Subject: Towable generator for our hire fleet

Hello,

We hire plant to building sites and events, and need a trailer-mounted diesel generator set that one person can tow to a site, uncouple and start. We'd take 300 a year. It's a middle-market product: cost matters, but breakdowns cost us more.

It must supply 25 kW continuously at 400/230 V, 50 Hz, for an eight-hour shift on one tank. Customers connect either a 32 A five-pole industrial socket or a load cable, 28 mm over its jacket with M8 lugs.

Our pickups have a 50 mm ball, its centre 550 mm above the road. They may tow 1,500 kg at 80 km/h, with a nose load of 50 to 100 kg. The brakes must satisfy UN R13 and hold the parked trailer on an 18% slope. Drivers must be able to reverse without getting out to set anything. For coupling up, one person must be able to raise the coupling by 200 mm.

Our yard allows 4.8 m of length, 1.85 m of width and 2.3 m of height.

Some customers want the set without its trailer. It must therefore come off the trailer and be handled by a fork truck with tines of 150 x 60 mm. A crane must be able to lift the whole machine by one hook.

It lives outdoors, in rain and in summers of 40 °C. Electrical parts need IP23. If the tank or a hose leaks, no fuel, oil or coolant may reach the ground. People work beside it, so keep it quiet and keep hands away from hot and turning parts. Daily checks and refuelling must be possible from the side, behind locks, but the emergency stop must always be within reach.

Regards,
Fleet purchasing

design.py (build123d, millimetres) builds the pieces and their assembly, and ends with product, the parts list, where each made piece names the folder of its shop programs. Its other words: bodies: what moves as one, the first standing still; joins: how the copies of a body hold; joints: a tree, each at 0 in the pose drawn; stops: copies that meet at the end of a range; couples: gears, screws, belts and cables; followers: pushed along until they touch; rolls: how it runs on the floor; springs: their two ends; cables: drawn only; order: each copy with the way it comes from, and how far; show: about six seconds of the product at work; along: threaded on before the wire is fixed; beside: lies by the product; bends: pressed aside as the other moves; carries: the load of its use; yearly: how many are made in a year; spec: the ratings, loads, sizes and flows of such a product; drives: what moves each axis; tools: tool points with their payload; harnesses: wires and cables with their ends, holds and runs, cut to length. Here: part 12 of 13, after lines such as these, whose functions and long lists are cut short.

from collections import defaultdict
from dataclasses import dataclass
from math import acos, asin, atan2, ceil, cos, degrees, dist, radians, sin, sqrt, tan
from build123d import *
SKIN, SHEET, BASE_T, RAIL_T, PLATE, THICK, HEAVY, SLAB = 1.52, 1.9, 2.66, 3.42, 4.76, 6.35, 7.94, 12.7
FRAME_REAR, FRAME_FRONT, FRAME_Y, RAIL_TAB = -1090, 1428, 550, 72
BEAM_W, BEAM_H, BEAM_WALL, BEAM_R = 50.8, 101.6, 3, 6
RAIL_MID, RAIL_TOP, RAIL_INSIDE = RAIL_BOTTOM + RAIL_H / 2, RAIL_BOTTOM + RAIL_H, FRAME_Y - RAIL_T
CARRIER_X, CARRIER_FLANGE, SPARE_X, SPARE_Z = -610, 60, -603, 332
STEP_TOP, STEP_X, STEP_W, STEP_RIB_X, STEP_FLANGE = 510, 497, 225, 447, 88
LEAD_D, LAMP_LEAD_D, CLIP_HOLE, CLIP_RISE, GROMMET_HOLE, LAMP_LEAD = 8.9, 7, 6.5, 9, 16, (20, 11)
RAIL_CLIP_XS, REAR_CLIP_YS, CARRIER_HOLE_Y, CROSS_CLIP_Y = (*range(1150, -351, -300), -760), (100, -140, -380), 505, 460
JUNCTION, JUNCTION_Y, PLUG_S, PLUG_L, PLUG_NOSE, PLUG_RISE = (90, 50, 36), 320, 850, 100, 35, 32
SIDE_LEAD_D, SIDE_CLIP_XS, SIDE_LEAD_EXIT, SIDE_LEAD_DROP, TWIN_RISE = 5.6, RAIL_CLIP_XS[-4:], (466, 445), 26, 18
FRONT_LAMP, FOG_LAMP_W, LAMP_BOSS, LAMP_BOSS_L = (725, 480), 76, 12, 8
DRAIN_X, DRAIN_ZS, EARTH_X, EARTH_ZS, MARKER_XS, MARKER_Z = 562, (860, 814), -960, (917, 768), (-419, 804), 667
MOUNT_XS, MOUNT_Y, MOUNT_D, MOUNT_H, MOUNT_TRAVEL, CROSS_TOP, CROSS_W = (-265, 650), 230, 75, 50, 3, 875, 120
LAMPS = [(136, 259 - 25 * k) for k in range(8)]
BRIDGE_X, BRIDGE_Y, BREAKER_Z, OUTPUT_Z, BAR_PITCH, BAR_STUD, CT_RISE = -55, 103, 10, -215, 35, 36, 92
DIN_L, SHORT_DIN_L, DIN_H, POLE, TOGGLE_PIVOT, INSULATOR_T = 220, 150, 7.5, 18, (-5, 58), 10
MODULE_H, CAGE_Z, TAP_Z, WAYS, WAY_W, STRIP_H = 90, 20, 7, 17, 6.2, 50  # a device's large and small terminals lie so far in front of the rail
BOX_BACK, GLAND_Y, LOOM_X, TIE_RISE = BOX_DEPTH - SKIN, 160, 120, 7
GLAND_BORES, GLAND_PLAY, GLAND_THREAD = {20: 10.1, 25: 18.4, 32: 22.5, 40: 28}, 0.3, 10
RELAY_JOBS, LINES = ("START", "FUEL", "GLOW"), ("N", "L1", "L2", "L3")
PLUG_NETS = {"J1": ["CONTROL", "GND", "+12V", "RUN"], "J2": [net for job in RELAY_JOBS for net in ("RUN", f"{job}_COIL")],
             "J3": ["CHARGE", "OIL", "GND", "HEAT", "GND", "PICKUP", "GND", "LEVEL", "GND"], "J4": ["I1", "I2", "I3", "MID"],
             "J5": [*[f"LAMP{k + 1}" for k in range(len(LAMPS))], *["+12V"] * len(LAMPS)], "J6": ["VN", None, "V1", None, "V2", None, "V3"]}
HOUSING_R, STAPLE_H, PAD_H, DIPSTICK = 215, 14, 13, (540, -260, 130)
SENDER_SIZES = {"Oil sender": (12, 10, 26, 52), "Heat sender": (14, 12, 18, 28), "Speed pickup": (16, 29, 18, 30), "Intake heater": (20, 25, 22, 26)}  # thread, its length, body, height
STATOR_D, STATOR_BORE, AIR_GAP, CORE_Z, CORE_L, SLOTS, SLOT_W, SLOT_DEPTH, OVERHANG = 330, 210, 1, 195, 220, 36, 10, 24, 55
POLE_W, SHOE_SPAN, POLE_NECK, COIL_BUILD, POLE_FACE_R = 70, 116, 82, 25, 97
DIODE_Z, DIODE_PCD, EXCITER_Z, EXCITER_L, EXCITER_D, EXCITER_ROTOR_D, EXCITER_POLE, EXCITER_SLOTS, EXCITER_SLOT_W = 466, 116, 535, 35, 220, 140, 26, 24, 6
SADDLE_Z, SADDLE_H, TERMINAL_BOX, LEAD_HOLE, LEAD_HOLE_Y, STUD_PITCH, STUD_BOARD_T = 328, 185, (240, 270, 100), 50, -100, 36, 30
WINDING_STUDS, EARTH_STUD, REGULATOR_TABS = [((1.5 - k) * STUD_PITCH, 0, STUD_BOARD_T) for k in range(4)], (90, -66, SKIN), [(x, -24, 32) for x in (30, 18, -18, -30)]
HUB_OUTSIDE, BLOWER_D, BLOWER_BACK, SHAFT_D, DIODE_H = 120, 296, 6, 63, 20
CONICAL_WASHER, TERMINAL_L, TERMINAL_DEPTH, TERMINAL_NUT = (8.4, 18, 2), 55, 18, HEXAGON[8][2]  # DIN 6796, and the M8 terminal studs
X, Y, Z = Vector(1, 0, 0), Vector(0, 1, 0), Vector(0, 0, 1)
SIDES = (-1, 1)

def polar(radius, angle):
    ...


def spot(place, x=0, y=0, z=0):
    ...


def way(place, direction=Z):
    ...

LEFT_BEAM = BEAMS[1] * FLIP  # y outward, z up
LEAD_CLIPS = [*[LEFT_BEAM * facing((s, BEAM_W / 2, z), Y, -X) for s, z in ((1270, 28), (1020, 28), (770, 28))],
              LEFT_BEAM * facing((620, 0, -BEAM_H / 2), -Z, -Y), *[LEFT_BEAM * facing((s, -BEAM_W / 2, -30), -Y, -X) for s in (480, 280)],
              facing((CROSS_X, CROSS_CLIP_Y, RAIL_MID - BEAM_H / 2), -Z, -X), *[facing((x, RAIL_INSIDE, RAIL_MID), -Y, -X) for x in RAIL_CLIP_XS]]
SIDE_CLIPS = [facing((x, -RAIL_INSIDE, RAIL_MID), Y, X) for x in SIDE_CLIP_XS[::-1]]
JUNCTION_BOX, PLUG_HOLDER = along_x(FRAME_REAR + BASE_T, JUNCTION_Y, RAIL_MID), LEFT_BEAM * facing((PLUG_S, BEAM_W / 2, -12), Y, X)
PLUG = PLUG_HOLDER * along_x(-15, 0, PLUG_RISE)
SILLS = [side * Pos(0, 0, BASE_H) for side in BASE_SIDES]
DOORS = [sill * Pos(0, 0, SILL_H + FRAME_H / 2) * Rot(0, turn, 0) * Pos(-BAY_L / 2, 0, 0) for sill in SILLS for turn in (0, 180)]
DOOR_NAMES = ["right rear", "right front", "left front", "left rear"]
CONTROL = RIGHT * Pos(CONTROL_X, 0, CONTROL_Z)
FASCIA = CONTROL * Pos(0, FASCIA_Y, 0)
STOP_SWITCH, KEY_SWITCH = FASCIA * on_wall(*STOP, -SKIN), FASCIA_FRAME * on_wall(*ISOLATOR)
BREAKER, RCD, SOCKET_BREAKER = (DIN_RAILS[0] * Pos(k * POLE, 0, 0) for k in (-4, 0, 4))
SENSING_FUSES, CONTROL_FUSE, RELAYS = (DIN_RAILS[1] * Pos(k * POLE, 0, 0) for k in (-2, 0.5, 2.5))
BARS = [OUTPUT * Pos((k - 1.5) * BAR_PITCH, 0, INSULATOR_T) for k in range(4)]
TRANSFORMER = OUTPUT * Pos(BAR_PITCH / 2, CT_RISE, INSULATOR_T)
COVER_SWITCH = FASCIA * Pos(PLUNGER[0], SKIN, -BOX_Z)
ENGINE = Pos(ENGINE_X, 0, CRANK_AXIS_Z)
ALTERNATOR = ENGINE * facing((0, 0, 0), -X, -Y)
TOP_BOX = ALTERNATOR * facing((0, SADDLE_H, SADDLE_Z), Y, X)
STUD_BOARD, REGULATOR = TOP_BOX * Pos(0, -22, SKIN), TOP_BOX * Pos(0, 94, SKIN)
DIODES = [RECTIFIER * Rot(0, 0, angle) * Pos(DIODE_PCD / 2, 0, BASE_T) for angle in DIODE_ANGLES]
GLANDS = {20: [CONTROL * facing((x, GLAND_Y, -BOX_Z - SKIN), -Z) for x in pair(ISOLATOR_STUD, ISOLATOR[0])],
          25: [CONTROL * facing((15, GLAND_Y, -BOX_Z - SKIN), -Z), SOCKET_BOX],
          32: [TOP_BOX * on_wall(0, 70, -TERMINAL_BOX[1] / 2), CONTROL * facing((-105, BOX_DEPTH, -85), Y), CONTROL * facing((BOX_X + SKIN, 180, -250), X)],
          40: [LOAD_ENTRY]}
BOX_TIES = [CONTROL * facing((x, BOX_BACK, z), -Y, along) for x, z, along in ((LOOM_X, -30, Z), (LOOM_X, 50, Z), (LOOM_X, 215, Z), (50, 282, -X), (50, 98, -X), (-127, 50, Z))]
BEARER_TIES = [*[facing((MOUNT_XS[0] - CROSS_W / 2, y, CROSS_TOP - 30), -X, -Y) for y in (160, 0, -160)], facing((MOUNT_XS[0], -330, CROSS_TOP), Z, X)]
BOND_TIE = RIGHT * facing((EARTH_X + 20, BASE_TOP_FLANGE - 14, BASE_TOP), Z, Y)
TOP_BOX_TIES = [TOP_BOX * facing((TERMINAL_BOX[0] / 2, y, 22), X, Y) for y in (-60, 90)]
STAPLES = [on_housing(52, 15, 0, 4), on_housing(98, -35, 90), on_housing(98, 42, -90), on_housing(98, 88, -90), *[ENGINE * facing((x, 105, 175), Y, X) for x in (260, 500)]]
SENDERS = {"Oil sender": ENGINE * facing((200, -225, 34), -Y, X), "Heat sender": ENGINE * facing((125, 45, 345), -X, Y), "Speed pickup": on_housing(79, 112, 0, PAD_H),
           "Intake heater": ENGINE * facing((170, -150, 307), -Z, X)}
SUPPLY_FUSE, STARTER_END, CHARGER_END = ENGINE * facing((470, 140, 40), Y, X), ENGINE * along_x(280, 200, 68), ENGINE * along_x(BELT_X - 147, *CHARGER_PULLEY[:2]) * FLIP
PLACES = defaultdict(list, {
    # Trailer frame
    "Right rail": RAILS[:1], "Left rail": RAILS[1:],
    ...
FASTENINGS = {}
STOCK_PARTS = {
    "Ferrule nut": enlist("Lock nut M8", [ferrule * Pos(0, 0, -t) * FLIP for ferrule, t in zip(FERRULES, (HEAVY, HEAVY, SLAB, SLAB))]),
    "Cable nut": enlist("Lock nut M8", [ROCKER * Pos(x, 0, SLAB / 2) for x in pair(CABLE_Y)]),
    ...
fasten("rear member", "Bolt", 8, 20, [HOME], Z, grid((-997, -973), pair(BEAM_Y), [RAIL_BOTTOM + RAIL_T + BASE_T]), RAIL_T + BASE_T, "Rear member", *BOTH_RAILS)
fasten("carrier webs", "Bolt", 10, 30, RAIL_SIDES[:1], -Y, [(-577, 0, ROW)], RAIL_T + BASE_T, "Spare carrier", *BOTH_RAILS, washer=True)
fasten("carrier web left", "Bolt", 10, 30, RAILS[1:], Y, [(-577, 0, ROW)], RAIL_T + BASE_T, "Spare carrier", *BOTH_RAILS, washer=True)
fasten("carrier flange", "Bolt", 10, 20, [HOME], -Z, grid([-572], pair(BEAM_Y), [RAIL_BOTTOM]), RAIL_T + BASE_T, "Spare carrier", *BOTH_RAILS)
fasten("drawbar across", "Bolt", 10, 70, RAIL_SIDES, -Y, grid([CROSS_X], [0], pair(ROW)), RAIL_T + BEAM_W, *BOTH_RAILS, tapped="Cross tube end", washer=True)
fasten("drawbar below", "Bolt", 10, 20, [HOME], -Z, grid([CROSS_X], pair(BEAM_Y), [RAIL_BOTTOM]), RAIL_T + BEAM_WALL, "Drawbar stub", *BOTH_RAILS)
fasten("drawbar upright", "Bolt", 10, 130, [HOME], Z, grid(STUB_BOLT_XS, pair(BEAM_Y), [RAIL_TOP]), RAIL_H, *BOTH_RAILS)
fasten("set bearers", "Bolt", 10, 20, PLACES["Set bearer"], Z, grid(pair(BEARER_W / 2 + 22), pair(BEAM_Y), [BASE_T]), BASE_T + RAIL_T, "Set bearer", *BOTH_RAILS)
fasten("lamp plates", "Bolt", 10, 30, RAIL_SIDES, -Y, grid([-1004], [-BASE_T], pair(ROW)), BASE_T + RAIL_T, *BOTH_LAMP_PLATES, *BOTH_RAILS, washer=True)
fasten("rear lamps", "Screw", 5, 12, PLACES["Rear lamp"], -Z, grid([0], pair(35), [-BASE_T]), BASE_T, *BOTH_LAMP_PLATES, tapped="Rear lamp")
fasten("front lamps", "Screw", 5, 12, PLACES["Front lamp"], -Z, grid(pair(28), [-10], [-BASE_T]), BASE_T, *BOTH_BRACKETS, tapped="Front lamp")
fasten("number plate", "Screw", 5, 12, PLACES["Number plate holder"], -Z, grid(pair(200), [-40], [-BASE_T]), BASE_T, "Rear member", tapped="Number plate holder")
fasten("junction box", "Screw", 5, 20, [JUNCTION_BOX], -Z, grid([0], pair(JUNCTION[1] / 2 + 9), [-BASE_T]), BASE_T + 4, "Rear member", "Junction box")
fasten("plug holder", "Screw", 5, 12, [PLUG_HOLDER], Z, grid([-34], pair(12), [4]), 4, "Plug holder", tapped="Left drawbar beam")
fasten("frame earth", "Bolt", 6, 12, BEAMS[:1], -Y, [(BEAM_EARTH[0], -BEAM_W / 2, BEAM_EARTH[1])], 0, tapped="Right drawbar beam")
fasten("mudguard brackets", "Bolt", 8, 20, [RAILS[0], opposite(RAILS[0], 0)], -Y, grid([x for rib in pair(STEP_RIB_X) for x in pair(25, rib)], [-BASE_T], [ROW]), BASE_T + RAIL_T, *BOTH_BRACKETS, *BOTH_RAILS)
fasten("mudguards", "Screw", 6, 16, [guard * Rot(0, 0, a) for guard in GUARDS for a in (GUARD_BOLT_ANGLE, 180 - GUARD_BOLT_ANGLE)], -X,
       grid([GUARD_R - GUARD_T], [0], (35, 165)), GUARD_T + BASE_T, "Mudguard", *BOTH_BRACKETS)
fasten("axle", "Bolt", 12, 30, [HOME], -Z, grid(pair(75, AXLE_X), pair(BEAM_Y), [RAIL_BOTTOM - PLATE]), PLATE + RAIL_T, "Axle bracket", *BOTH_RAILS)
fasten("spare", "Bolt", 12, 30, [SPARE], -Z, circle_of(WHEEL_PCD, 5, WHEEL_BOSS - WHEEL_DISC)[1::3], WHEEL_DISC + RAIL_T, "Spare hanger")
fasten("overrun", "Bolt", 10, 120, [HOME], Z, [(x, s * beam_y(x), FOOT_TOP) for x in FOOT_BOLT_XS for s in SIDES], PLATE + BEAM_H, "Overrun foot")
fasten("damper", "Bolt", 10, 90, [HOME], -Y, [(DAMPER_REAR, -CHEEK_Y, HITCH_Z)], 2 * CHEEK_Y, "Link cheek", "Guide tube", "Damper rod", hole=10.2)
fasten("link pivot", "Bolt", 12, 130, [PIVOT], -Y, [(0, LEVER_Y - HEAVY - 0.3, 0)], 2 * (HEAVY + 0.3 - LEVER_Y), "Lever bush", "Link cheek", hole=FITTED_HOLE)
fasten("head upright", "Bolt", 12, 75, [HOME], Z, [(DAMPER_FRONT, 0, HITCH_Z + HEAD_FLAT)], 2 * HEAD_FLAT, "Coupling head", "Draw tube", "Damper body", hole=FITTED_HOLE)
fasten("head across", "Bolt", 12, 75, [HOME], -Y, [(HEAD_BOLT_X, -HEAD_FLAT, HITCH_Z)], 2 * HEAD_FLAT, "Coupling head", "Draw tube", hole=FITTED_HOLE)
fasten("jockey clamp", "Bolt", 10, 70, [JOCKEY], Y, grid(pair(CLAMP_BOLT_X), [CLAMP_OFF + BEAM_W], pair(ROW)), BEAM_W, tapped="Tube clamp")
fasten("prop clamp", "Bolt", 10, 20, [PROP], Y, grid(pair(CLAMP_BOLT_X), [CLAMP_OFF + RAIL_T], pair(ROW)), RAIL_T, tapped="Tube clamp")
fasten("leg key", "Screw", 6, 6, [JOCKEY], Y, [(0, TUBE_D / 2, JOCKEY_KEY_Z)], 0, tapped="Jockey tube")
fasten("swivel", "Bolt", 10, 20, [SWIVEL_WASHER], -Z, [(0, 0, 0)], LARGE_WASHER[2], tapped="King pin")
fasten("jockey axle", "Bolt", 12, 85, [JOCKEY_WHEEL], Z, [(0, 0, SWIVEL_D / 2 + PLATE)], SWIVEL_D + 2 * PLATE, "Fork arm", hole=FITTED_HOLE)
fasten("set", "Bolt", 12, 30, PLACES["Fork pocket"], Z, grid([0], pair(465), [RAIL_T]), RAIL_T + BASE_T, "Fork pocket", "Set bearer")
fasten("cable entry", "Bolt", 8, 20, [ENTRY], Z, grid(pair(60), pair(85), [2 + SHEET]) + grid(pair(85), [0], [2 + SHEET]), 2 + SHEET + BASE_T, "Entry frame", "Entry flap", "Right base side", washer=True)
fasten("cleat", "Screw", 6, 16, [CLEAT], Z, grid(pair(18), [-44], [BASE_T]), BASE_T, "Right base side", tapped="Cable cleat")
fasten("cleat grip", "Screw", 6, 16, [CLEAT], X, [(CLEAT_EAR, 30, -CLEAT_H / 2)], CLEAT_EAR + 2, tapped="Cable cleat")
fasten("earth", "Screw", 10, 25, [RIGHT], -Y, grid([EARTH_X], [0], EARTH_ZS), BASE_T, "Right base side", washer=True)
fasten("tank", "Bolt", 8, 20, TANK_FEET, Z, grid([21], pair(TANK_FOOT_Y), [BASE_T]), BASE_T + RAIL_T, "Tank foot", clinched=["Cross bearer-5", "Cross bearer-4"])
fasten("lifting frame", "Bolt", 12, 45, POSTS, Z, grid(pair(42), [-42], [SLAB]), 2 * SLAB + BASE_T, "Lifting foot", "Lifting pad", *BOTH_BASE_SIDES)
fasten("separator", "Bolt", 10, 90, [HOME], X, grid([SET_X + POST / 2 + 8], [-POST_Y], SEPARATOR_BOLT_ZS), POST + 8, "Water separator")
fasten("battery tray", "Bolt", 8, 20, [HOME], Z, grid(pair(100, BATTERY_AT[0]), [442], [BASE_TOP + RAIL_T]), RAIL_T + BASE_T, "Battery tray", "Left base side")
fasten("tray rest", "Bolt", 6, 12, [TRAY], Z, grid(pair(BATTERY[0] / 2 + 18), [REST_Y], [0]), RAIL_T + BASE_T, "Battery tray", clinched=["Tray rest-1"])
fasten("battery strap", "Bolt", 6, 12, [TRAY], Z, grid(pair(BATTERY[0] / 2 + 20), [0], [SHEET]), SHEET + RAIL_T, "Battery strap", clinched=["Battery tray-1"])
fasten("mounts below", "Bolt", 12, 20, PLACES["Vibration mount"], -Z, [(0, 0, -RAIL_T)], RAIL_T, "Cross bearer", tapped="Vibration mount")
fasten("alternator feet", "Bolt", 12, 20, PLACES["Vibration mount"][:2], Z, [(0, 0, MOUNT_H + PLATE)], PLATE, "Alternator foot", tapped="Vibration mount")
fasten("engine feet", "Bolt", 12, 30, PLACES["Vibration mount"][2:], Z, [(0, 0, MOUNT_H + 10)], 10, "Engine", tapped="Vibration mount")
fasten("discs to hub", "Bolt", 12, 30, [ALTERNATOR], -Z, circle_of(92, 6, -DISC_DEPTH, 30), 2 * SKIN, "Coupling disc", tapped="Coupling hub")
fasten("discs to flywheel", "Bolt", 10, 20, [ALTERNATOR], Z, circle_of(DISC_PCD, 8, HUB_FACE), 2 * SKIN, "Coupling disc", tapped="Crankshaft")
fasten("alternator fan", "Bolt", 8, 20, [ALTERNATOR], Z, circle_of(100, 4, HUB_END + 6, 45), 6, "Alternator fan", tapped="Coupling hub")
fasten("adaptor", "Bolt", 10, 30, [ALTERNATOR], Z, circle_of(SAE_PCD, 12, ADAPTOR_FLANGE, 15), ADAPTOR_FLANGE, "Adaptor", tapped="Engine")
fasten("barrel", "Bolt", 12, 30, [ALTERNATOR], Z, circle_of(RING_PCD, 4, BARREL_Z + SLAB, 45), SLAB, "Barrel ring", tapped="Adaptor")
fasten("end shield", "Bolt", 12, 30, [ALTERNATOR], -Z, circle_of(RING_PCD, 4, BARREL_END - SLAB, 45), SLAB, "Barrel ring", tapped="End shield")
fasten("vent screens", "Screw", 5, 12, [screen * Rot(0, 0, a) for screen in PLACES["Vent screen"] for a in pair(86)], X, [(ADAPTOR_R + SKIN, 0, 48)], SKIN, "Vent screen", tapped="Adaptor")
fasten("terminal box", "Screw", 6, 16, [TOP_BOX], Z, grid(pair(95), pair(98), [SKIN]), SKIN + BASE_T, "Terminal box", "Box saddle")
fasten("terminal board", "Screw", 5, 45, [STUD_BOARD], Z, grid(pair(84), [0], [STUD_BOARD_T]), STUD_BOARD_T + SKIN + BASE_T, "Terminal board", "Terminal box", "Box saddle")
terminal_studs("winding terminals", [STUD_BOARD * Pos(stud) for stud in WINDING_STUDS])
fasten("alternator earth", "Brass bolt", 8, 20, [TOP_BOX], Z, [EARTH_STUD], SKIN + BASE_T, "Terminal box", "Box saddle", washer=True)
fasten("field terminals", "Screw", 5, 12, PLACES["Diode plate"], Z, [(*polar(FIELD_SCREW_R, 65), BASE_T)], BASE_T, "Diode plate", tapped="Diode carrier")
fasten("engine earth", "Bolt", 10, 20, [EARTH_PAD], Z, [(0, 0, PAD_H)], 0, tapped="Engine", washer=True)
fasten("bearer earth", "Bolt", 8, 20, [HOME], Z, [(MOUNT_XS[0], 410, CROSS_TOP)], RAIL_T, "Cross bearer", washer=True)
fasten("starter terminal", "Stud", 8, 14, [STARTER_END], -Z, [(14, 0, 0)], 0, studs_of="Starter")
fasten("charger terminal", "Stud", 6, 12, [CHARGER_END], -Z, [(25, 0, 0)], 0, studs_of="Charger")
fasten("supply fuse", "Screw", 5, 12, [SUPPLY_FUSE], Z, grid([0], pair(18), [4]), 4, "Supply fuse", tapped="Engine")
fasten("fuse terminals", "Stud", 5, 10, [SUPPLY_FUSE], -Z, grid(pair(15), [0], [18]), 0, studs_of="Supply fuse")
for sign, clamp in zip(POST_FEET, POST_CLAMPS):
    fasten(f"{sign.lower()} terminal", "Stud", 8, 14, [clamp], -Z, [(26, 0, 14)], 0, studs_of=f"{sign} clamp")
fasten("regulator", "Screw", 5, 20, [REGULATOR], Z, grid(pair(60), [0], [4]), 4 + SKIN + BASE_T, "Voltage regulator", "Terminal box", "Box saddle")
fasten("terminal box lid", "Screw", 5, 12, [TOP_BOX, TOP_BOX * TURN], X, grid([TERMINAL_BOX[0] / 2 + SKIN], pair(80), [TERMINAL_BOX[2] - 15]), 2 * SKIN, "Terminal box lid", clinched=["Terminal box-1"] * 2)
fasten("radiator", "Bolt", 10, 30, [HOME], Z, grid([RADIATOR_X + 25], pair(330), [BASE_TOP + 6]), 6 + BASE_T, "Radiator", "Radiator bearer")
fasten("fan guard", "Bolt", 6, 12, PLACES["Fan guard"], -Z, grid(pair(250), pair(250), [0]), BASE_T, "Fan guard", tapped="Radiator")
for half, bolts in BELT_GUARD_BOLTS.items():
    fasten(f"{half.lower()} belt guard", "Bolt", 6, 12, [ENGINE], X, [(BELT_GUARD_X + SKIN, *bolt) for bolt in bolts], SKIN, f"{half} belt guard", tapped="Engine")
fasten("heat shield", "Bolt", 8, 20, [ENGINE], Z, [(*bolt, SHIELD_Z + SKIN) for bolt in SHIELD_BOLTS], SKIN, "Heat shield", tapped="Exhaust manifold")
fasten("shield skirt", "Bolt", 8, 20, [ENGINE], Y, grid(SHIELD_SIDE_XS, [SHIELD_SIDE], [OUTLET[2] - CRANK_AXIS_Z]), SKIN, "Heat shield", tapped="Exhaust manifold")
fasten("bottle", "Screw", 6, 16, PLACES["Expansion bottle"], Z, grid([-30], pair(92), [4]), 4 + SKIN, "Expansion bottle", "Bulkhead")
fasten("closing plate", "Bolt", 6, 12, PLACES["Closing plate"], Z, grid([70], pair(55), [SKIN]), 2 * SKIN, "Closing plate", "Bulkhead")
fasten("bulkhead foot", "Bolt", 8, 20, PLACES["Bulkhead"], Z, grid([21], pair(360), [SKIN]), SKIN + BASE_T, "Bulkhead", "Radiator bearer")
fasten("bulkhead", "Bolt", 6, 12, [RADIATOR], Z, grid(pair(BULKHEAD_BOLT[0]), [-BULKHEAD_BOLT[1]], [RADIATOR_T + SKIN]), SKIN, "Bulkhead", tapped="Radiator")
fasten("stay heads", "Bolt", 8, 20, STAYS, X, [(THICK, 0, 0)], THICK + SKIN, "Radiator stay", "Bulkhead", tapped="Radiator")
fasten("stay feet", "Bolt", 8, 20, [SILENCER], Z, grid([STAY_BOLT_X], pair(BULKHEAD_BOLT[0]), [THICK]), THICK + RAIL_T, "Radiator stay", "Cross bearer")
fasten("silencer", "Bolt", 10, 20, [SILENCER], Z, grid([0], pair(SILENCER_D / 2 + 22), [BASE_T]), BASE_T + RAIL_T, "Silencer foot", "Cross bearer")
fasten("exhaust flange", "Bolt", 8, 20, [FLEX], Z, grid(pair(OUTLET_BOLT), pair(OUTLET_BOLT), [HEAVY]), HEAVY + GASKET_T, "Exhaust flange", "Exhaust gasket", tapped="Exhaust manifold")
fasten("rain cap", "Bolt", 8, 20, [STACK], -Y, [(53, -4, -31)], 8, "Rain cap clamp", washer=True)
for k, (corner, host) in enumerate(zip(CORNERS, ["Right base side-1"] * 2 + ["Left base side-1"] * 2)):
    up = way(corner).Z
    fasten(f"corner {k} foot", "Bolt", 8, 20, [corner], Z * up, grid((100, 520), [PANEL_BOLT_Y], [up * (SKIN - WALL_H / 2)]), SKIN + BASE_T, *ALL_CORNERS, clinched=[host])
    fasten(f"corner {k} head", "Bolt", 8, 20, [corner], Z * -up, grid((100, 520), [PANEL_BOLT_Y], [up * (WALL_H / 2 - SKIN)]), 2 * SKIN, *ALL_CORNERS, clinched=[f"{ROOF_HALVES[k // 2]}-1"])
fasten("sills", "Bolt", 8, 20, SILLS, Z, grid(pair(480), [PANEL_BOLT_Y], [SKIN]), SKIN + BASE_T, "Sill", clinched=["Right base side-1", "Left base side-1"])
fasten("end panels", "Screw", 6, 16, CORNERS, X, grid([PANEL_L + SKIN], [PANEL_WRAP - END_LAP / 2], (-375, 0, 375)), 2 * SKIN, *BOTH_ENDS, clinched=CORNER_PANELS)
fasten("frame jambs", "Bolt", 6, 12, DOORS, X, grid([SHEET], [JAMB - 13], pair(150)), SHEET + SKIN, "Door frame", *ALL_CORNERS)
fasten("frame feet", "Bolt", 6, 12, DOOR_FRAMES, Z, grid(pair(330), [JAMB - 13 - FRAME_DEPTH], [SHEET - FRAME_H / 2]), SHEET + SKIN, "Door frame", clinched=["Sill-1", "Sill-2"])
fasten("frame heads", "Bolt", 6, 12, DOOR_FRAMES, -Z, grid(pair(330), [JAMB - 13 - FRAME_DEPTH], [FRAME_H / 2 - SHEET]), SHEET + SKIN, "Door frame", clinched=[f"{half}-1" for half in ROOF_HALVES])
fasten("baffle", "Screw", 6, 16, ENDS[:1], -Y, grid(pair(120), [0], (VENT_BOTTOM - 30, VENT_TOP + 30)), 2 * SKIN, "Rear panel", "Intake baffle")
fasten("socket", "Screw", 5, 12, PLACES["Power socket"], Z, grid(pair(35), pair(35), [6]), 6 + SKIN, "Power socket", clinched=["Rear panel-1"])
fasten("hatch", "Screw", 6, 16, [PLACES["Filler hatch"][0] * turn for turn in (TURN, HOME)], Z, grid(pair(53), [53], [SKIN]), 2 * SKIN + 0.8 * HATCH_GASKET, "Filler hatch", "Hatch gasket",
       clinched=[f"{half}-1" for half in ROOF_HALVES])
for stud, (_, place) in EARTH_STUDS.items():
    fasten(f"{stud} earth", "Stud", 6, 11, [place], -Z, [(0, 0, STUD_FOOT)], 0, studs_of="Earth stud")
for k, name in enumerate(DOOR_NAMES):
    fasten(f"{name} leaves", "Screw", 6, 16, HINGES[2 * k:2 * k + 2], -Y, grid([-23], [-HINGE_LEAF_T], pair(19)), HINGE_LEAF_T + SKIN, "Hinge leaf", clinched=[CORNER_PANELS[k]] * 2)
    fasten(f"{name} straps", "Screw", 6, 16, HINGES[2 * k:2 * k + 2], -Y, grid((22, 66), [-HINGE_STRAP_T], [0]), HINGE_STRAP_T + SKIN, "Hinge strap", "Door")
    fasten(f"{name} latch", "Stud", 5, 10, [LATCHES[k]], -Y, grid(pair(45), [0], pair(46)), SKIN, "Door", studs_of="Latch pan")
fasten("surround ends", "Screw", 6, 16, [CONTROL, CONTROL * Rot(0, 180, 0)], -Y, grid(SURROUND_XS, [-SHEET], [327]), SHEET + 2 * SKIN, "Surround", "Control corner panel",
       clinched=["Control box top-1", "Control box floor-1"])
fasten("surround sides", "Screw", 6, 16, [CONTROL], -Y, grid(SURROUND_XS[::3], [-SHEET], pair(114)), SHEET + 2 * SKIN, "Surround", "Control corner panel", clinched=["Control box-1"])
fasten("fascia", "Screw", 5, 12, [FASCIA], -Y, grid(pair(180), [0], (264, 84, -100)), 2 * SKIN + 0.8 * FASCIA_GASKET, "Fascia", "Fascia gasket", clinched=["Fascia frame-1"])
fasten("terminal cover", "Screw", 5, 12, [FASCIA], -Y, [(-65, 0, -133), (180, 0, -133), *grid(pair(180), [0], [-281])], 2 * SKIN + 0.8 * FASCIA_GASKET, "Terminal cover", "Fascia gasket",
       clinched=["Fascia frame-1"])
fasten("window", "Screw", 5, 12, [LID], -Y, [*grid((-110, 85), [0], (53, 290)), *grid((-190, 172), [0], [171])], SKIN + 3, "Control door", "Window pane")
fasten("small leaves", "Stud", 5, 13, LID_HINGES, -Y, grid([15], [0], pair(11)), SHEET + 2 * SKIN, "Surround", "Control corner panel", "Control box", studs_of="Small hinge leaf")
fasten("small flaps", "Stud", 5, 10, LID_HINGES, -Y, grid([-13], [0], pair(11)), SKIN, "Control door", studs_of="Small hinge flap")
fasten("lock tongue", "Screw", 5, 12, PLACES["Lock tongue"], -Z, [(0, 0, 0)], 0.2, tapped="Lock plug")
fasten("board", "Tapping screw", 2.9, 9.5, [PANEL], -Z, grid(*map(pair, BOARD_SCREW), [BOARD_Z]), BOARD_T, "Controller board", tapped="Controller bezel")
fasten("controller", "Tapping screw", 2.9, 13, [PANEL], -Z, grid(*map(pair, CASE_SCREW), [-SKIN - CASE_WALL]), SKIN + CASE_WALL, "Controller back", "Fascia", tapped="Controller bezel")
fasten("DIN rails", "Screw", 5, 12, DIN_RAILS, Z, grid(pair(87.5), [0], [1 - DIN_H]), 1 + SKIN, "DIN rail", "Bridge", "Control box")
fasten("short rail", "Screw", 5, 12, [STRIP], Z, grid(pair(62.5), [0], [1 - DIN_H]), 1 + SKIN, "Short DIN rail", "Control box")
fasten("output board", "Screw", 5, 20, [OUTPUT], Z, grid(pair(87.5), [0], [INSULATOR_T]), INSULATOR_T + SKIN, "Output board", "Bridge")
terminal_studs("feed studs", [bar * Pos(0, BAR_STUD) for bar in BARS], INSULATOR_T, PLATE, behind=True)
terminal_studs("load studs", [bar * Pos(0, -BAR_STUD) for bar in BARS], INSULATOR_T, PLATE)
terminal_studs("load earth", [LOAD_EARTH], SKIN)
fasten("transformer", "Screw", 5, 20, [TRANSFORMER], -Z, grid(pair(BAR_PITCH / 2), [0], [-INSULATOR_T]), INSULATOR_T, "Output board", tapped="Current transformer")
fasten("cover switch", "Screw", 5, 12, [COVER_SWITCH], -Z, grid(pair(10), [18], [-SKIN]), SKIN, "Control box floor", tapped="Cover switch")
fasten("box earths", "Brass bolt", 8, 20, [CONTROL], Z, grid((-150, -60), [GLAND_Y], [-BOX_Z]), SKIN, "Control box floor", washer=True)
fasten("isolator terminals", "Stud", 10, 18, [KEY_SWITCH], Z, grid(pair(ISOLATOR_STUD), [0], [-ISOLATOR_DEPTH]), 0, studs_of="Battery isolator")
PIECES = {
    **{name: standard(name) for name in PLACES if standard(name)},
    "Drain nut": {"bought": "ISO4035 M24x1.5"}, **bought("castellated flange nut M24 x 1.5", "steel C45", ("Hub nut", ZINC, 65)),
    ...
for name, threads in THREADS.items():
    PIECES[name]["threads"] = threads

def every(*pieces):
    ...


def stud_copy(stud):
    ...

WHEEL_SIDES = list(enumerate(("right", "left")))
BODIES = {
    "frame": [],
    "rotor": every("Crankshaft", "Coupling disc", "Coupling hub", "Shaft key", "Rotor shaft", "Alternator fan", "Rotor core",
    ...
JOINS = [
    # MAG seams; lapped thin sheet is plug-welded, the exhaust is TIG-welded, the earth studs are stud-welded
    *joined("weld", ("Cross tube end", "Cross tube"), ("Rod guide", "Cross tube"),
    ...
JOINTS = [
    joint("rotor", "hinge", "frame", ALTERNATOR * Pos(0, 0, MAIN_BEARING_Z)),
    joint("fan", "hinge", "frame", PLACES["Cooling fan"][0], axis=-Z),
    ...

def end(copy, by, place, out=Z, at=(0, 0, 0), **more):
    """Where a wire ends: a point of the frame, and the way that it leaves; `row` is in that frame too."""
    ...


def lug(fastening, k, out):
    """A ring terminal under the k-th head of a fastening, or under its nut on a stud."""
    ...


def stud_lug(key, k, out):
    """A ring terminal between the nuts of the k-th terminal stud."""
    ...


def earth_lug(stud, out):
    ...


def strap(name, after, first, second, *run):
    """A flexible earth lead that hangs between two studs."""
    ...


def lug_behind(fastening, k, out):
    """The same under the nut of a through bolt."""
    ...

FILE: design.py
def terminals(piece, side, x=0, z=CAGE_Z, height=MODULE_H, pitch=POLE):
    """Ferrules in the top (1) or bottom (-1) of a device on a rail."""
    return end(f"{piece}-1", "ferrule", PLACES[piece][0], Y * side, (x, side * height / 2, z), row=X, pitch=pitch)


def one_pole(piece, side, k):
    return terminals(piece, side, (k - 1.5) * POLE)


def relay_terminals(side):
    """Each relay's contact, and behind it its coil."""
    return {**terminals("Relay block", side, z=(CAGE_Z + TAP_Z) / 2),
            "pins": {f"{job}{kind}": list(spot(RELAYS, (k - 1) * POLE, side * MODULE_H / 2, z)) for k, job in enumerate(RELAY_JOBS) for kind, z in (("", CAGE_Z), ("_COIL", TAP_Z))}}


def board_plug(reference):
    return {"board": "Controller board-1", "ref": reference, "out": list(Y)}


def passing(place, along=X, at=(0, 0, 0), **more):
    """A hold, a breakout or the end of a jacket."""
    return {"at": list(spot(place, *at)), "along": list(way(place, along)), **more}


def tied(copy, place, bundle, rise=TIE_RISE):
    return passing(place, at=(0, 0, rise + bundle / 2), tie=copy)


def gland(d, n):
    return passing(GLANDS[d][n - 1], Z, (0, 0, d / 2), by=f"Cable gland M{d}-{n}")


def clipped(piece, at=(0, 0, CLIP_RISE), along=X, only=()):
    """A hold at each copy of the piece, under the copy's name."""
    return {copy: {"by": copy, "at": list(spot(place, *at)), "along": list(way(place, along))} for copy, place in zip(every(piece), PLACES[piece]) if not only or copy in only}


def spaced(holds, length):
    """Holds in a row, with the same free length from each to the next."""
    return [item for hold in holds for item in (length, hold)][1:]


def led(place, *points):
    """Where the fitter leads a run, in that frame."""
    return [list(spot(place, *point)) for point in points]


def singles(name, after, *wires):
    """Wires that are each bent into place by hand and cut to suit: net, size and colour, amps, the two ends, and the corners between them."""
    return [{"name": f"{name} {net}", "after": after, "ends": {"a": first, "b": second}, "runs": [{"via": ["a", 0, *run, "b"], "dressed": True}], "wires": [[net, "a.1", "b.1", size, amps]]}
            for net, size, amps, first, second, *run in wires]

def lamp_lead(nets, outlet, lamp, n, holds, *run):
    """A small lamp's lead, from one of the sockets on the junction box's face; nets gives each light's current."""
    name, ways = next(iter(nets)), len(nets) + 1
    cores = [("earth", "white", sum(nets.values())), *[(net, colour, amps) for (net, amps), colour in zip(nets.items(), ("brown", "blue"))]]
    return {"name": f"{name.capitalize()} lead", "after": FASTENINGS["front lamps"].screws[-1],
            "ends": {"box": end("Junction box-1", f"Superseal {ways}", JUNCTION_BOX, at=(32 * outlet[0], 14 * outlet[1], JUNCTION[2]), row=X, fitted_in_place=True, keyed=f"sleeve marked {name}"),
                     "lamp": end(f"{lamp}-{n}", "mould", PLACES[lamp][n - 1], -Z, (0, 0, -LAMP_BOSS_L))},
            "holds": holds, "runs": [["box", *run, "lamp"]],
            "cables": [{"kind": f"{ways}x0.75 cable", "d": SIDE_LEAD_D, "from": "box", "to": "lamp", "cores": [[net, str(pin), str(pin), colour, amps] for pin, (net, colour, amps) in enumerate(cores, 1)]}]}


def side_lead_way(s, clips):
    """Forward along a rail, through the spare wheel's carrier, and out under the front step."""
    return [clips[0], 435, [CARRIER_X, s * CARRIER_HOLE_Y, RAIL_MID - SIDE_LEAD_DROP], *spaced(clips[1:], 305), 460,
            [SIDE_LEAD_EXIT[0] - 45, s * (FRAME_Y - 50), SIDE_LEAD_EXIT[1]], [SIDE_LEAD_EXIT[0], s * FRAME_Y, SIDE_LEAD_EXIT[1]], [STEP_RIB_X + 10, s * (FRONT_LAMP[0] - 50), FRONT_LAMP[1]]]


# Pins and colours of ISO 1724
LIGHT_CORES = [("left turn", 1, "yellow", 1.8), ("fog", 2, "blue", 0.3), ("earth", 3, "white", 6), ("right turn", 4, "green", 1.8), ("right tail", 5, "brown", 0.5), ("stop", 6, "red", 3.5), ("left tail", 7, "black", 0.5)]
LEAD_HOLDS, RIGHT_HOLDS, LAMP_HOLDS = every("Lead clip")[:len(LEAD_CLIPS)], every("Lead clip")[len(LEAD_CLIPS):], every("Lamp lead clip")
LEFT_HOLDS = LEAD_HOLDS[::-1][:len(SIDE_CLIPS)]
ROAD_LIGHTS = [
    {"name": "Lighting lead", "after": "Beam tie-2",
     "ends": {"plug": end("Plug holder-1", "screw", PLUG, at=(0, 0, PLUG_L), drawn="Lighting plug-1"),
              "box": end("Junction box-1", "Deutsch 8", JUNCTION_BOX, at=(0, 0, JUNCTION[2]), row=X, fitted_in_place=True)},
     "holds": {**clipped("Lead clip", only=LEAD_HOLDS), **clipped("Beam tie", (-16, -(BEAM_W + LEAD_D) / 2, -30), -X)},
     "runs": [["plug", 480, *led(LEFT_BEAM, (1250, 130, 10), (1330, 85, 20)), *spaced(LEAD_HOLDS[:3], 255), 215, *led(LEFT_BEAM, (650, 50, -30)), LEAD_HOLDS[3],
               190, *led(LEFT_BEAM, (590, -55, -50)), *spaced(LEAD_HOLDS[4:6], 205), 185, *spaced(every("Beam tie"), 51), 240, LEAD_HOLDS[6], 280, [1270, 480, 440], *spaced(LEAD_HOLDS[7:-1], 305),
               430, [CARRIER_X, CARRIER_HOLE_Y, RAIL_MID], LEAD_HOLDS[-1], 375, "box"]],
     "cables": [{"kind": "7x1 cable", "d": LEAD_D, "from": "plug", "to": "box", "cores": [[net, str(pin), str(k), colour, amps] for k, (net, pin, colour, amps) in enumerate(LIGHT_CORES, 1)]}]},
    *[{"name": f"{side.title()} lamp lead", "after": "Beam tie-2",
       "ends": {"box": end("Junction box-1", "Superseal 4", JUNCTION_BOX, X * SIDES[k], (SIDES[k] * JUNCTION[0] / 2, 0, JUNCTION[2] / 2), row=Y, fitted_in_place=True),
                "lamp": end(f"Rear lamp-{k + 1}", "mould", PLACES["Rear lamp"][k], X * SIDES[k], (SIDES[k] * 50, *LAMP_LEAD))},
       "holds": {} if k else clipped("Lamp lead clip"),
       "runs": [["box", *([195] if k else [160, *spaced(LAMP_HOLDS, 245), 205]), list(PLACES["Frame grommet"][k].position), "lamp"]],
       "cables": [{"kind": "4x1 cable", "d": LAMP_LEAD_D, "from": "box", "to": "lamp",
                   "cores": [[net, str(pin), str(pin), colour, amps] for pin, (net, colour, amps) in
                             enumerate((("earth", "white", 4), (f"{side} tail", "brown", 0.5), ("stop", "red", 1.8), (f"{side} turn", "yellow", 1.8)), 1)]}]} for k, side in WHEEL_SIDES],
    lamp_lead({"number plate": 0.1, "fog": 0.3}, (-1, 1), "Number plate holder", 1, {}, 380),
    lamp_lead({"left position": 0.1}, (1, -1), "Front lamp", 2, clipped("Lead clip", (0, 0, TWIN_RISE), -X, LEFT_HOLDS), 350, *side_lead_way(1, LEFT_HOLDS)),
    lamp_lead({"right position": 0.1}, (-1, -1), "Front lamp", 1, {**clipped("Lamp lead clip", (0, 0, TWIN_RISE)), **clipped("Lead clip", (0, 0, TWIN_RISE), only=RIGHT_HOLDS)},
              225, *spaced(LAMP_HOLDS, 245), 395, *side_lead_way(-1, RIGHT_HOLDS)),
]

# The alternator's own leads
LINE_COLOURS, LINE_AMPS, SOCKET_AMPS, FIELD_AMPS, EXCITER_AMPS = ("blue", "brown", "black", "grey"), (0, 54, 54, 54), (0, 32, 32, 32), 13, 2.7
PHASES = list(enumerate(zip(LINES, LINE_COLOURS, LINE_AMPS)))
WINDING_TOP, COIL_END = STATOR_BORE / 2 + 36 - SADDLE_H, CORE_L + COIL_BUILD + 3
LID_ON, PANEL_ON = FASTENINGS["corner 3 foot"].screws[-1], FASTENINGS["terminal cover"].screws[-1]  # the last steps before the terminal box and the control box are shut


def field_tail(k, side):
    return end(f"Field coil-{k % 4 + 1}", "lead", PLACES["Field coil"][k % 4], at=(62, side * 14, COIL_END))


def exciter_tail(k, side):
    return end(f"Exciter coil-{k % 8 + 1}", "lead", PLACES["Exciter coil"][k % 8], -Z, (88, side * 12, -10))


def stator_tail(x, y):
    return end("Stator winding-1", "lead", TOP_BOX, at=(x, LEAD_HOLE_Y + y, WINDING_TOP))


def regulator_tab(k):
    return end("Voltage regulator-1", "spade 6.3", REGULATOR * Pos(0, 0, 9), at=REGULATOR_TABS[k], row=X)


ALTERNATOR_LEADS = [
    *singles("Diode lead", "Exciter rotor winding-1",
             *[(f"{'UVW'[k % 3]}{k // 3 + 1}", "1.5 mm2 white silicone", 8, end(diode, "solder", place, at=(0, 0, DIODE_H)),
                end("Exciter rotor winding-1", "lead", place, -Z, (0, 0, EXCITER_Z - 10 - DIODE_Z - INSULATOR_T - BASE_T)))
               for k, (diode, place) in enumerate(zip(every("Forward diode", "Reverse diode"), DIODES))]),
    *singles("Field", "Exciter rotor winding-1",
             *[(f"link {k}", "2.5 mm2 white silicone", FIELD_AMPS, field_tail(k, 1), field_tail(k + 1, -1), *led(PLACES["Field coil"][k], (55, 27, COIL_END + 15), (27, 55, COIL_END + 15))) for k in (1, 2, 3)],
             *[(net, f"2.5 mm2 {colour} silicone", FIELD_AMPS, lug("field terminals", k, way(plate, -X)), tail, *led(plate, (-12, 34.5, 4), (-12, 35, 30), (0, DIODE_PCD / 2, 30), *onward))
               for k, (net, colour, tail, *onward) in enumerate((("plus", "red", field_tail(1, -1), (0, DIODE_PCD / 2, -9)),
                                                                 ("minus", "black", field_tail(0, 1), (0, DIODE_PCD / 2, -17), (-14, 80, -20), (-60, 58, -20), (-86, 0, -14), (-62, -14, -14))))
               for plate in [PLACES["Diode plate"][k]]]),
    *singles("Exciter", "Exciter coil-8", *[(f"link {k - 2}", "1 mm2 white silicone", EXCITER_AMPS, exciter_tail(k, 1), exciter_tail(k + 1, -1)) for k in range(3, 10)]),
    *singles("Stator lead", "Lead bush-1",
             *[(line, f"16 mm2 {colour} silicone", amps, stator_tail(x, 1), stud_lug("winding terminals", k, (-60, 3.5 * x, 0)), *led(TOP_BOX, (x, LEAD_HOLE_Y + 1, STUD_BOARD_T + 6)))
               for k, (line, colour, amps) in PHASES for x in [12 - 8 * k]],
             ("PE", "16 mm2 green-yellow silicone", 0, stator_tail(8, -10), lug("alternator earth", 0, (-1, 1.5, 0)), *led(TOP_BOX, (8, LEAD_HOLE_Y - 10, 34), (48, -96, 30)))),
    *singles("Regulator lead", "@end shield",
             *[(line, f"1 mm2 {colour} silicone", EXCITER_AMPS, regulator_tab(k), stud_lug("winding terminals", k, (1, -1, 0)),
                *led(TOP_BOX, (x, 70, 80), (x + 45 - 25 * k, 35, 80), (88 - 50 * k, 20, STUD_BOARD_T + 6)))
               for k, (line, colour, _) in PHASES[:2] for x in [REGULATOR_TABS[k][0]]]),
    {"name": "Exciter lead", "after": "@end shield", "ends": {"F+": regulator_tab(2), "F-": regulator_tab(3), "coil F+": exciter_tail(2, 1), "coil F-": exciter_tail(3, -1)},
     "holds": {"wall": passing(TOP_BOX, -Y, (SKIN + 2.5 - TERMINAL_BOX[0] / 2, 0, 60), by="tape", on="Terminal box-1"),
               "lacing": passing(TOP_BOX, -Y, (0, LEAD_HOLE_Y - 34, WINDING_TOP + 2.5), by="tape", on="Stator winding-1")},
     "runs": [["F+", 150, "wall"], ["F-", 135, "wall"], {"via": ["wall", 255, *led(TOP_BOX, (-8, LEAD_HOLE_Y - 11, 15), (-8, LEAD_HOLE_Y - 11, -22)), "lacing"], "cover": "twisted"},
              *[{"via": ["lacing", 0, *led(ALTERNATOR, (x / 4, 143, 495), (x, 90, 500)), f"coil {net}"], "dressed": True} for net, x in (("F+", -26), ("F-", -38))]],
     "wires": [[net, f"{net}.1", f"coil {net}.1", f"1 mm2 {colour} silicone", EXCITER_AMPS] for net, colour in (("F+", "red"), ("F-", "black"))]},
]

# 400 V: alternator, main breaker, residual current device, current transformer, output bars, socket breaker, socket
CORES = [*[(line, colour, amps) for _, (line, colour, amps) in PHASES], ("PE", "green-yellow", 0)]
POWER_WIRING = [
    {"name": "Power cable", "after": LID_ON,
     "ends": {"first strip": passing(GLANDS[32][0], Z, (0, 0, -16), by="strip"), "last strip": passing(GLANDS[32][1], Z, (0, 0, -16), by="strip"),
              **{f"{line} from": stud_lug("winding terminals", k, X) for k, line in enumerate(LINES)}, "PE from": lug("alternator earth", 0, X - Y / 4),
              **{f"{line} to": one_pole("Main breaker", -1, k) for k, line in enumerate(LINES)}, "PE to": lug("box earths", 0, X)},
     "holds": {"first gland": gland(32, 1), "last gland": gland(32, 2)},
     "runs": [["first strip", 32, "first gland", 535, "last gland", 32, "last strip"],
              *[{"via": ["first strip", 0, *led(STUD_BOARD, (x, 44, 84), (x, 44, STUD_BOARD_T + TERMINAL_NUT + 2)), f"{line} from"], "dressed": True} for line, (x, _, _) in zip(LINES, WINDING_STUDS)],
              {"via": ["first strip", 0, *led(TOP_BOX, (80, -50, 68), (106, 5, 36)), "PE from"], "dressed": True},
              *[["last strip", length, f"{line} to"] for line, length in zip(LINES, (170, 160, 160, 160))],
              {"via": ["last strip", 0, *led(CONTROL, (-105, GLAND_Y - 8, -90), (-105, GLAND_Y, -298)), "PE to"], "dressed": True}],
     "cables": [{"kind": "5x16 cable", "d": GLAND_BORES[32], "from": "first strip", "to": "last strip", "cores": [[net, str(k), str(k), colour, amps] for k, (net, colour, amps) in enumerate(CORES, 1)]}],
     "wires": [[net, f"{strip} strip.{k}", f"{net} {side}.1", f"16 mm2 {colour}", amps] for k, (net, colour, amps) in enumerate(CORES, 1) for strip, side in (("first", "from"), ("last", "to"))]},
    *singles("Breaker link", "@output board",
             *[(line, f"16 mm2 {colour} flex", amps, one_pole("Main breaker", 1, k), one_pole("Residual current device", 1, k),
                *led(BREAKER * Pos((k + 0.5) * POLE, MODULE_H / 2, CAGE_Z), (-24, 48, -12), (24, 48, 12))) for k, (line, colour, amps) in PHASES]),
    *singles("Output lead", "@output board",
             *[(line, f"16 mm2 {colour} flex", amps, one_pole("Residual current device", -1, k), stud_lug("feed studs", k, Z),
                *led(RCD, ((k - 1.5) * POLE, -85, CAGE_Z)), *led(BARS[k], (0, CT_RISE + 22, 13), (0, CT_RISE - 16, 13))) for k, (line, colour, amps) in PHASES]),
    *singles("Socket feed", "@output board",
             *[(line, f"10 mm2 {colour} flex", SOCKET_AMPS[k], stud_lug("feed studs behind", k, Z), one_pole("Socket breaker", -1, k),
                *led(BARS[k], (0, 110 - 10 * k, -20)), *led(SOCKET_BREAKER * Pos((k - 1.5) * POLE, -70, 0), (0, 0, -35), (0, 0, CAGE_Z))) for k, (line, colour, _) in PHASES]),
    {"name": "Socket cable", "after": LID_ON,
     "ends": {"strip": passing(GLANDS[25][0], Z, (0, 0, -30), by="strip"), "breaker": terminals("Socket breaker", 1), "earth": lug("box earths", 1, X),
              "socket": end("Power socket-1", "screw", PLACES["Power socket"][0], -Z, (0, 0, -30), row=X, pitch=9)},
     "holds": {"gland": gland(25, 1), "box gland": {**gland(25, 2), "after": "@rear panel"}},
     "runs": [["socket", 73, "box gland", 370, [-790, -250, 975], "gland", 43, "strip"], {"via": ["strip", 495, *led(CONTROL, (15, GLAND_Y, 70), (16, 118, 108)), "breaker"], "cover": "ties"},
              {"via": ["strip", 0, *led(CONTROL, (15, GLAND_Y, -240), (-22, GLAND_Y, -240), (-22, GLAND_Y, -299)), "earth"], "dressed": True}],
     "cables": [{"kind": "5x10 cable", "d": GLAND_BORES[25], "from": "strip", "to": "socket", "cores": [[net, str(k), str(k), colour, min(amps, SOCKET_AMPS[1])] for k, (net, colour, amps) in enumerate(CORES, 1)]}],
     "wires": [[net, f"strip.{k}", "earth.1" if net == "PE" else f"breaker.{k}", f"10 mm2 {colour}", min(amps, SOCKET_AMPS[1])] for k, (net, colour, amps) in enumerate(CORES, 1)]},
    {"name": "Sensing taps", "after": "@output board",
     "ends": {"breaker": terminals("Main breaker", -1, z=TAP_Z), "fuses": terminals("Sensing fuses", -1)}, "holds": {"tie": tied("Tie saddle-6", BOX_TIES[5], 7.2)},
     "runs": [["breaker", 200, *led(CONTROL, (-127, 115, -55), (-127, 190, -15)), "tie", 100, "fuses"]],
     "wires": [[line, f"breaker.{k + 1}", f"fuses.{k + 1}", f"1.5 mm2 {colour} 600 V", 0.1] for k, (line, colour, _) in PHASES]},
    {"name": "Sensing lead", "after": PANEL_ON, "ends": {"fuses": terminals("Sensing fuses", 1), "J6": board_plug("J6")},
     "runs": [{"via": ["fuses", 325, *led(CONTROL, (-100, 150, 280), (-40, 128, 235), (50, 130, 205)), "J6"], "cover": "sleeve"}],
     "wires": [[PLUG_NETS["J6"][2 * k], f"fuses.{k + 1}", f"J6.{2 * k + 1}", f"0.75 mm2 {colour} 600 V", 0.1] for k, (_, colour, _) in PHASES]},
    *singles("Alternator bond", LID_ON, ("PE", "16 mm2 green-yellow flex", 0, lug("alternator feet", 1, Y), lug("bearer earth", 0, -Y), [MOUNT_XS[0], 295, 965])),
    {"name": "Control box bond", "after": LID_ON, "ends": {"box": lug_behind("box earths", 0, -X), "base": lug_behind("earth", 1, Z.rotate(Axis.Y, 30))},
     "holds": {"tie": tied(f"Heavy tie saddle-{len(BEARER_TIES) + 1}", BOND_TIE, 7.3)},
     "runs": [["box", 260, "tie", 255, [EARTH_X + 40, -395, 900], "base"]], "wires": [["PE", "box.1", "base.1", "16 mm2 green-yellow flex", 0]]},
]

# Doors and covers are bonded across their hinges and their paint
EARTH_STRAPS = [
    *[strap(f"{name.capitalize()} door strap", FASTENINGS[f"{name} leaves"].screws[-1], earth_lug(f"{name} jamb", -Z), earth_lug(f"{name} door", -Z), 260, *led(door, (50, 45, -140 * way(door).Z)))
      for name, door in zip(DOOR_NAMES, DOORS)],
    *[strap(f"Frame strap {k + 1}", FASTENINGS["frame feet"].screws[-1], earth_lug(f"frame {k}", way(sill, Y)), earth_lug(f"base {k}", way(sill, Y)), 170) for k, sill in enumerate(SILLS)],
    strap("Control door strap", stud_copy("fascia front"), earth_lug("fascia front", -Z), earth_lug("control door", -Z), 170),
    strap("Fascia strap", PANEL_ON, earth_lug("upper box", -Z), earth_lug("fascia back", -Z), 190),
    strap("Cover strap", "@control box", earth_lug("lower box", -Y), earth_lug("cover", Z), 180),
    strap("Rear panel strap", "@rear panel", earth_lug("base end", X - Y), earth_lug("rear panel", Y), 260),
]

# 12 V. The strip's first four ways are the fused supply; each other way is a net, its wire, its amps and where it ends on the engine
STRIP_WAYS = [("GND", "2.5 mm2 black", 1, "earth.1"), ("START", "4 mm2 white", 12, "solenoid.1"), ("FUEL", "4 mm2 yellow", 1.5, "pump.1"), ("GLOW", "4 mm2 orange", 12.5, "heater.1"),
              ("CHARGE", "0.75 mm2 blue", 0.1, "charger.1"),
              *[(net, f"0.75 mm2 {colour}", 0.1, f"{unit}.{pin}") for signal, signal_colour, unit in (("OIL", "green", "oil"), ("HEAT", "violet", "heat"), ("PICKUP", "grey", "pickup"), ("LEVEL", "pink", "level"))
                for pin, net, colour in ((1, signal, signal_colour), (2, "GND", "black"))]]

ENGINE_TIES = {name: tied("Engine-1", staple, bundle, STAPLE_H) for name, staple, bundle in zip(("top", "left", "right", "low", "rear", "front"), STAPLES, (15, 8.5, 9, 7.5, 8.5, 3))}
BATTERY_WIRING = [
    # The battery's leads are listed with the charger's lasting 35 A; in cranking they carry 250 A for some seconds
    *singles("Starter lead", LID_ON, ("B+", "35 mm2 red flex", 35, lug("plus terminal", 0, X - Y), lug("starter terminal", 0, (0, *polar(1, -30))), [230, 290, 1065], [325, 290, 1150])),
    *singles("Fuse lead", "Fan belt-1", ("B+", "10 mm2 red flex", 35, lug("starter terminal", 0, Y + Z), lug("fuse terminals", 1, -Z), [370, 255, 1250], [450, 200, 1140], [520, 165, 1135])),
    *singles("Charger lead", "Fan belt-1", ("B+", "10 mm2 red flex", 35, lug("fuse terminals", 1, Z), lug("charger terminal", 0, -Z))),
    *[{"name": name, "after": LID_ON, "ends": {"switch": lug("isolator terminals", k, Z), "far": far},
       "holds": {"gland": gland(20, k + 1), **{f"tie {n}": tied(f"Heavy tie saddle-{n}", BEARER_TIES[n - 1], GLAND_BORES[20]) for n in ties}},
       "runs": [["switch", 148, "gland", *run, "far"]], "wires": [[net, "switch.1", "far.1", "35 mm2 black flex", 35]]}
      for k, (name, net, far, ties, run) in enumerate((
          ("Battery return", "MINUS", lug("minus terminal", 0, -X), (1, 2, 3), (525, "tie 3", 162, "tie 2", 162, "tie 1", 455, [-340, 330, 960])),
          ("Engine return", "GND", lug("engine earth", 0, -X - Y), (4,), (470, "tie 4", 460))))],
    {"name": "Engine loom", "after": LID_ON,
     "ends": {"strip": terminals("Terminal strip", -1, height=STRIP_H, pitch=WAY_W), "earth": lug("engine earth", 0, Z), "fuse": lug("fuse terminals", 0, Z),
              "solenoid": end("Starter-1", "spade 6.3", STARTER_END, at=(-8, 18, 0)), "charger": end("Charger-1", "spade 6.3", CHARGER_END, at=(-20, -22, 0)),
              "pump": end("Injection pump-1", "spade 6.3", ENGINE, -X, (170, -182, 140)), "heater": end("Intake heater-1", "spade 6.3", SENDERS["Intake heater"], at=(0, 0, SENDER_SIZES["Intake heater"][3])),
              "level": end("Fuel gauge-1", "Superseal 2", PLACES["Fuel gauge"][0], at=(0, 18, 13), row=X, fitted_in_place=True),
              **{unit: end(f"{name}-1", "Superseal 2", SENDERS[name], at=(0, 0, SENDER_SIZES[name][3]), row=X, fitted_in_place=True, keyed="by the branch's length")
                 for unit, name in (("oil", "Oil sender"), ("heat", "Heat sender"), ("pickup", "Speed pickup"))}},
     "holds": {"gland": gland(32, 3), **{f"box {n}": tied(f"Tie saddle-{len(BOX_TIES) + n}", place, GLAND_BORES[32]) for n, place in enumerate(TOP_BOX_TIES, 1)}, **ENGINE_TIES},
     "runs": [["strip", 150, "gland"], {"via": ["gland", 345, [-440, -220, 1270], "box 1", 151, "box 2"], "cover": "conduit 17"},
              *[{"via": via, "cover": "tape"} for via in (["box 2", 315, "top"], ["top", 255, [150, 40, 1405], "left", 210, [220, 165, 1300], "rear"], ["top", 140, "right", 195, "low"])],
              ["top", 190, "heat"], ["top", 175, [150, -125, 1385], "heater"], ["right", 85, "pump"], ["low", 190, "earth"],
              ["rear", 155, "solenoid"], ["rear", 270, "fuse"], ["rear", 242, "front", 110, "charger"],
              *[{"via": ["low", length, unit], "cover": "twisted"} for unit, length in (("oil", 160), ("pickup", 140), ("level", 260))]],
     "wires": [["SUPPLY", "strip.1", "fuse.1", "4 mm2 red", 16], *[[net, f"strip.{k}", far, size, amps] for k, (net, size, amps, far) in enumerate(STRIP_WAYS, 5)]]},
    {"name": "Panel loom", "after": LID_ON,
     "ends": {"strip": terminals("Terminal strip", 1, height=STRIP_H, pitch=WAY_W), "fuse in": terminals("Control fuse", 1), "fuse out": terminals("Control fuse", -1),
              "relays in": relay_terminals(1), "relays out": relay_terminals(-1), **{plug: {**board_plug(plug), "keyed": "coding pins"} for plug in ("J1", "J2", "J3", "J4")},
              "stop": end("Stop switch-1", "spade 6.3", STOP_SWITCH, -Z, (0, 0, -54), row=X, pitch=10),
              "cover": end("Cover switch-1", "spade 6.3", COVER_SWITCH, at=(0, 31, 25), row=X, pitch=10),
              "transformer": end("Current transformer-1", "pluggable 3.81 4", TRANSFORMER, X, (1.5 * BAR_PITCH, 0, 16), row=Z)},
     "holds": {**{f"tie {n}": tied(f"Tie saddle-{n}", BOX_TIES[n - 1], bundle) for n, bundle in enumerate((16, 18, 11, 11, 18), 1)},
               **{f"to {plug}": passing(CONTROL, -X, (x, 140, 125)) for plug, x in (("J4", 75), ("J3", 35), ("J2", -15))}},
     "runs": [{"via": ["strip", 80, "tie 1", 80, "tie 2", 165, "tie 3", 110, "tie 4"], "cover": "ties"}, ["tie 4", 100, "relays in"], ["tie 4", 140, "fuse in"],
              ["tie 2", 100, "tie 5", 100, "relays out"], ["tie 5", 140, "fuse out"], ["tie 2", 120, "to J4", 42, "to J3", 52, "to J2", 120, "J1"],
              *[[f"to {plug}", 95, plug] for plug in ("J2", "J3", "J4")], ["tie 1", 150, "stop"], {"via": ["tie 1", 330, *led(CONTROL, (165, 120, -70)), "cover"], "cover": "sleeve"},
              {"via": ["tie 1", 220, "transformer"], "cover": "twisted"}],
     "wires": [["SUPPLY", "strip.1", "fuse in.1", "4 mm2 red", 1], ["CONTROL", "fuse out.1", "J1.1", "0.75 mm2 red", 1], ["GND", "strip.5", "J1.2", "0.75 mm2 black", 1],
               ["+12V", "J1.3", "stop.1", "0.75 mm2 red", 0.5], ["LOOP", "stop.2", "cover.1", "0.75 mm2 orange", 0.5], ["RUN", "cover.2", "J1.4", "0.75 mm2 brown", 0.5],
               *[wire for k, (job, size, amps, _) in enumerate(STRIP_WAYS[1:4]) for wire in (
                   ["SUPPLY", f"strip.{k + 2}", f"relays in.{job}", "4 mm2 red", amps], [job, f"relays out.{job}", f"strip.{k + 6}", size, amps],
                   ["RUN", f"J2.{2 * k + 1}", f"relays in.{job}_COIL", "0.75 mm2 brown", 0.15], [f"{job}_COIL", f"relays out.{job}_COIL", f"J2.{2 * k + 2}", "0.75 mm2 white", 0.15])],
               *[[net, f"strip.{k + 8}", f"J3.{k}", size, amps] for k, (net, size, amps, _) in enumerate(STRIP_WAYS[4:], 1)],
               *[[net, f"transformer.{k}", f"J4.{k}", "0.75 mm2 grey", 1] for k, net in enumerate(PLUG_NETS["J4"], 1)]]},
    {"name": "Lamp loom", "after": "Panel nut M22-1",
     "ends": {"J5": board_plug("J5"), **{f"lamp {k}": end(copy, "lead", place, -Z, (0, 0, -28), row=X, pitch=4) for k, (copy, place) in enumerate(zip(every("Signal lamp"), PLACES["Signal lamp"]), 1)}},
     "holds": {"tape": passing(FASCIA, X, (82, 19.6, 265), by="tape", on="Controller back-1"), **{f"to {k}": passing(FASCIA, -Z, (x, 50, z + 20)) for k, (x, z) in enumerate(LAMPS[:-1], 1)}},
     "runs": [["J5", 100, "tape", 100, *spaced([f"to {k}" for k in range(1, len(LAMPS))], 25), 60, f"lamp {len(LAMPS)}"], *[[f"to {k}", 33, f"lamp {k}"] for k in range(1, len(LAMPS))]],
     "wires": [[net, f"J5.{pin + 1}", f"lamp {pin % len(LAMPS) + 1}.{pin // len(LAMPS) + 1}", f"0.5 mm2 {'red' if net == '+12V' else 'white'}", 0.02] for pin, net in enumerate(PLUG_NETS["J5"])]},
]


product = {
    "name": "Trailer-mounted diesel generator set, 30 kW",
    "yearly": 300,
    "pieces": PIECES,
    "bodies": BODIES,
    "joins": JOINS,
    "joints": JOINTS,
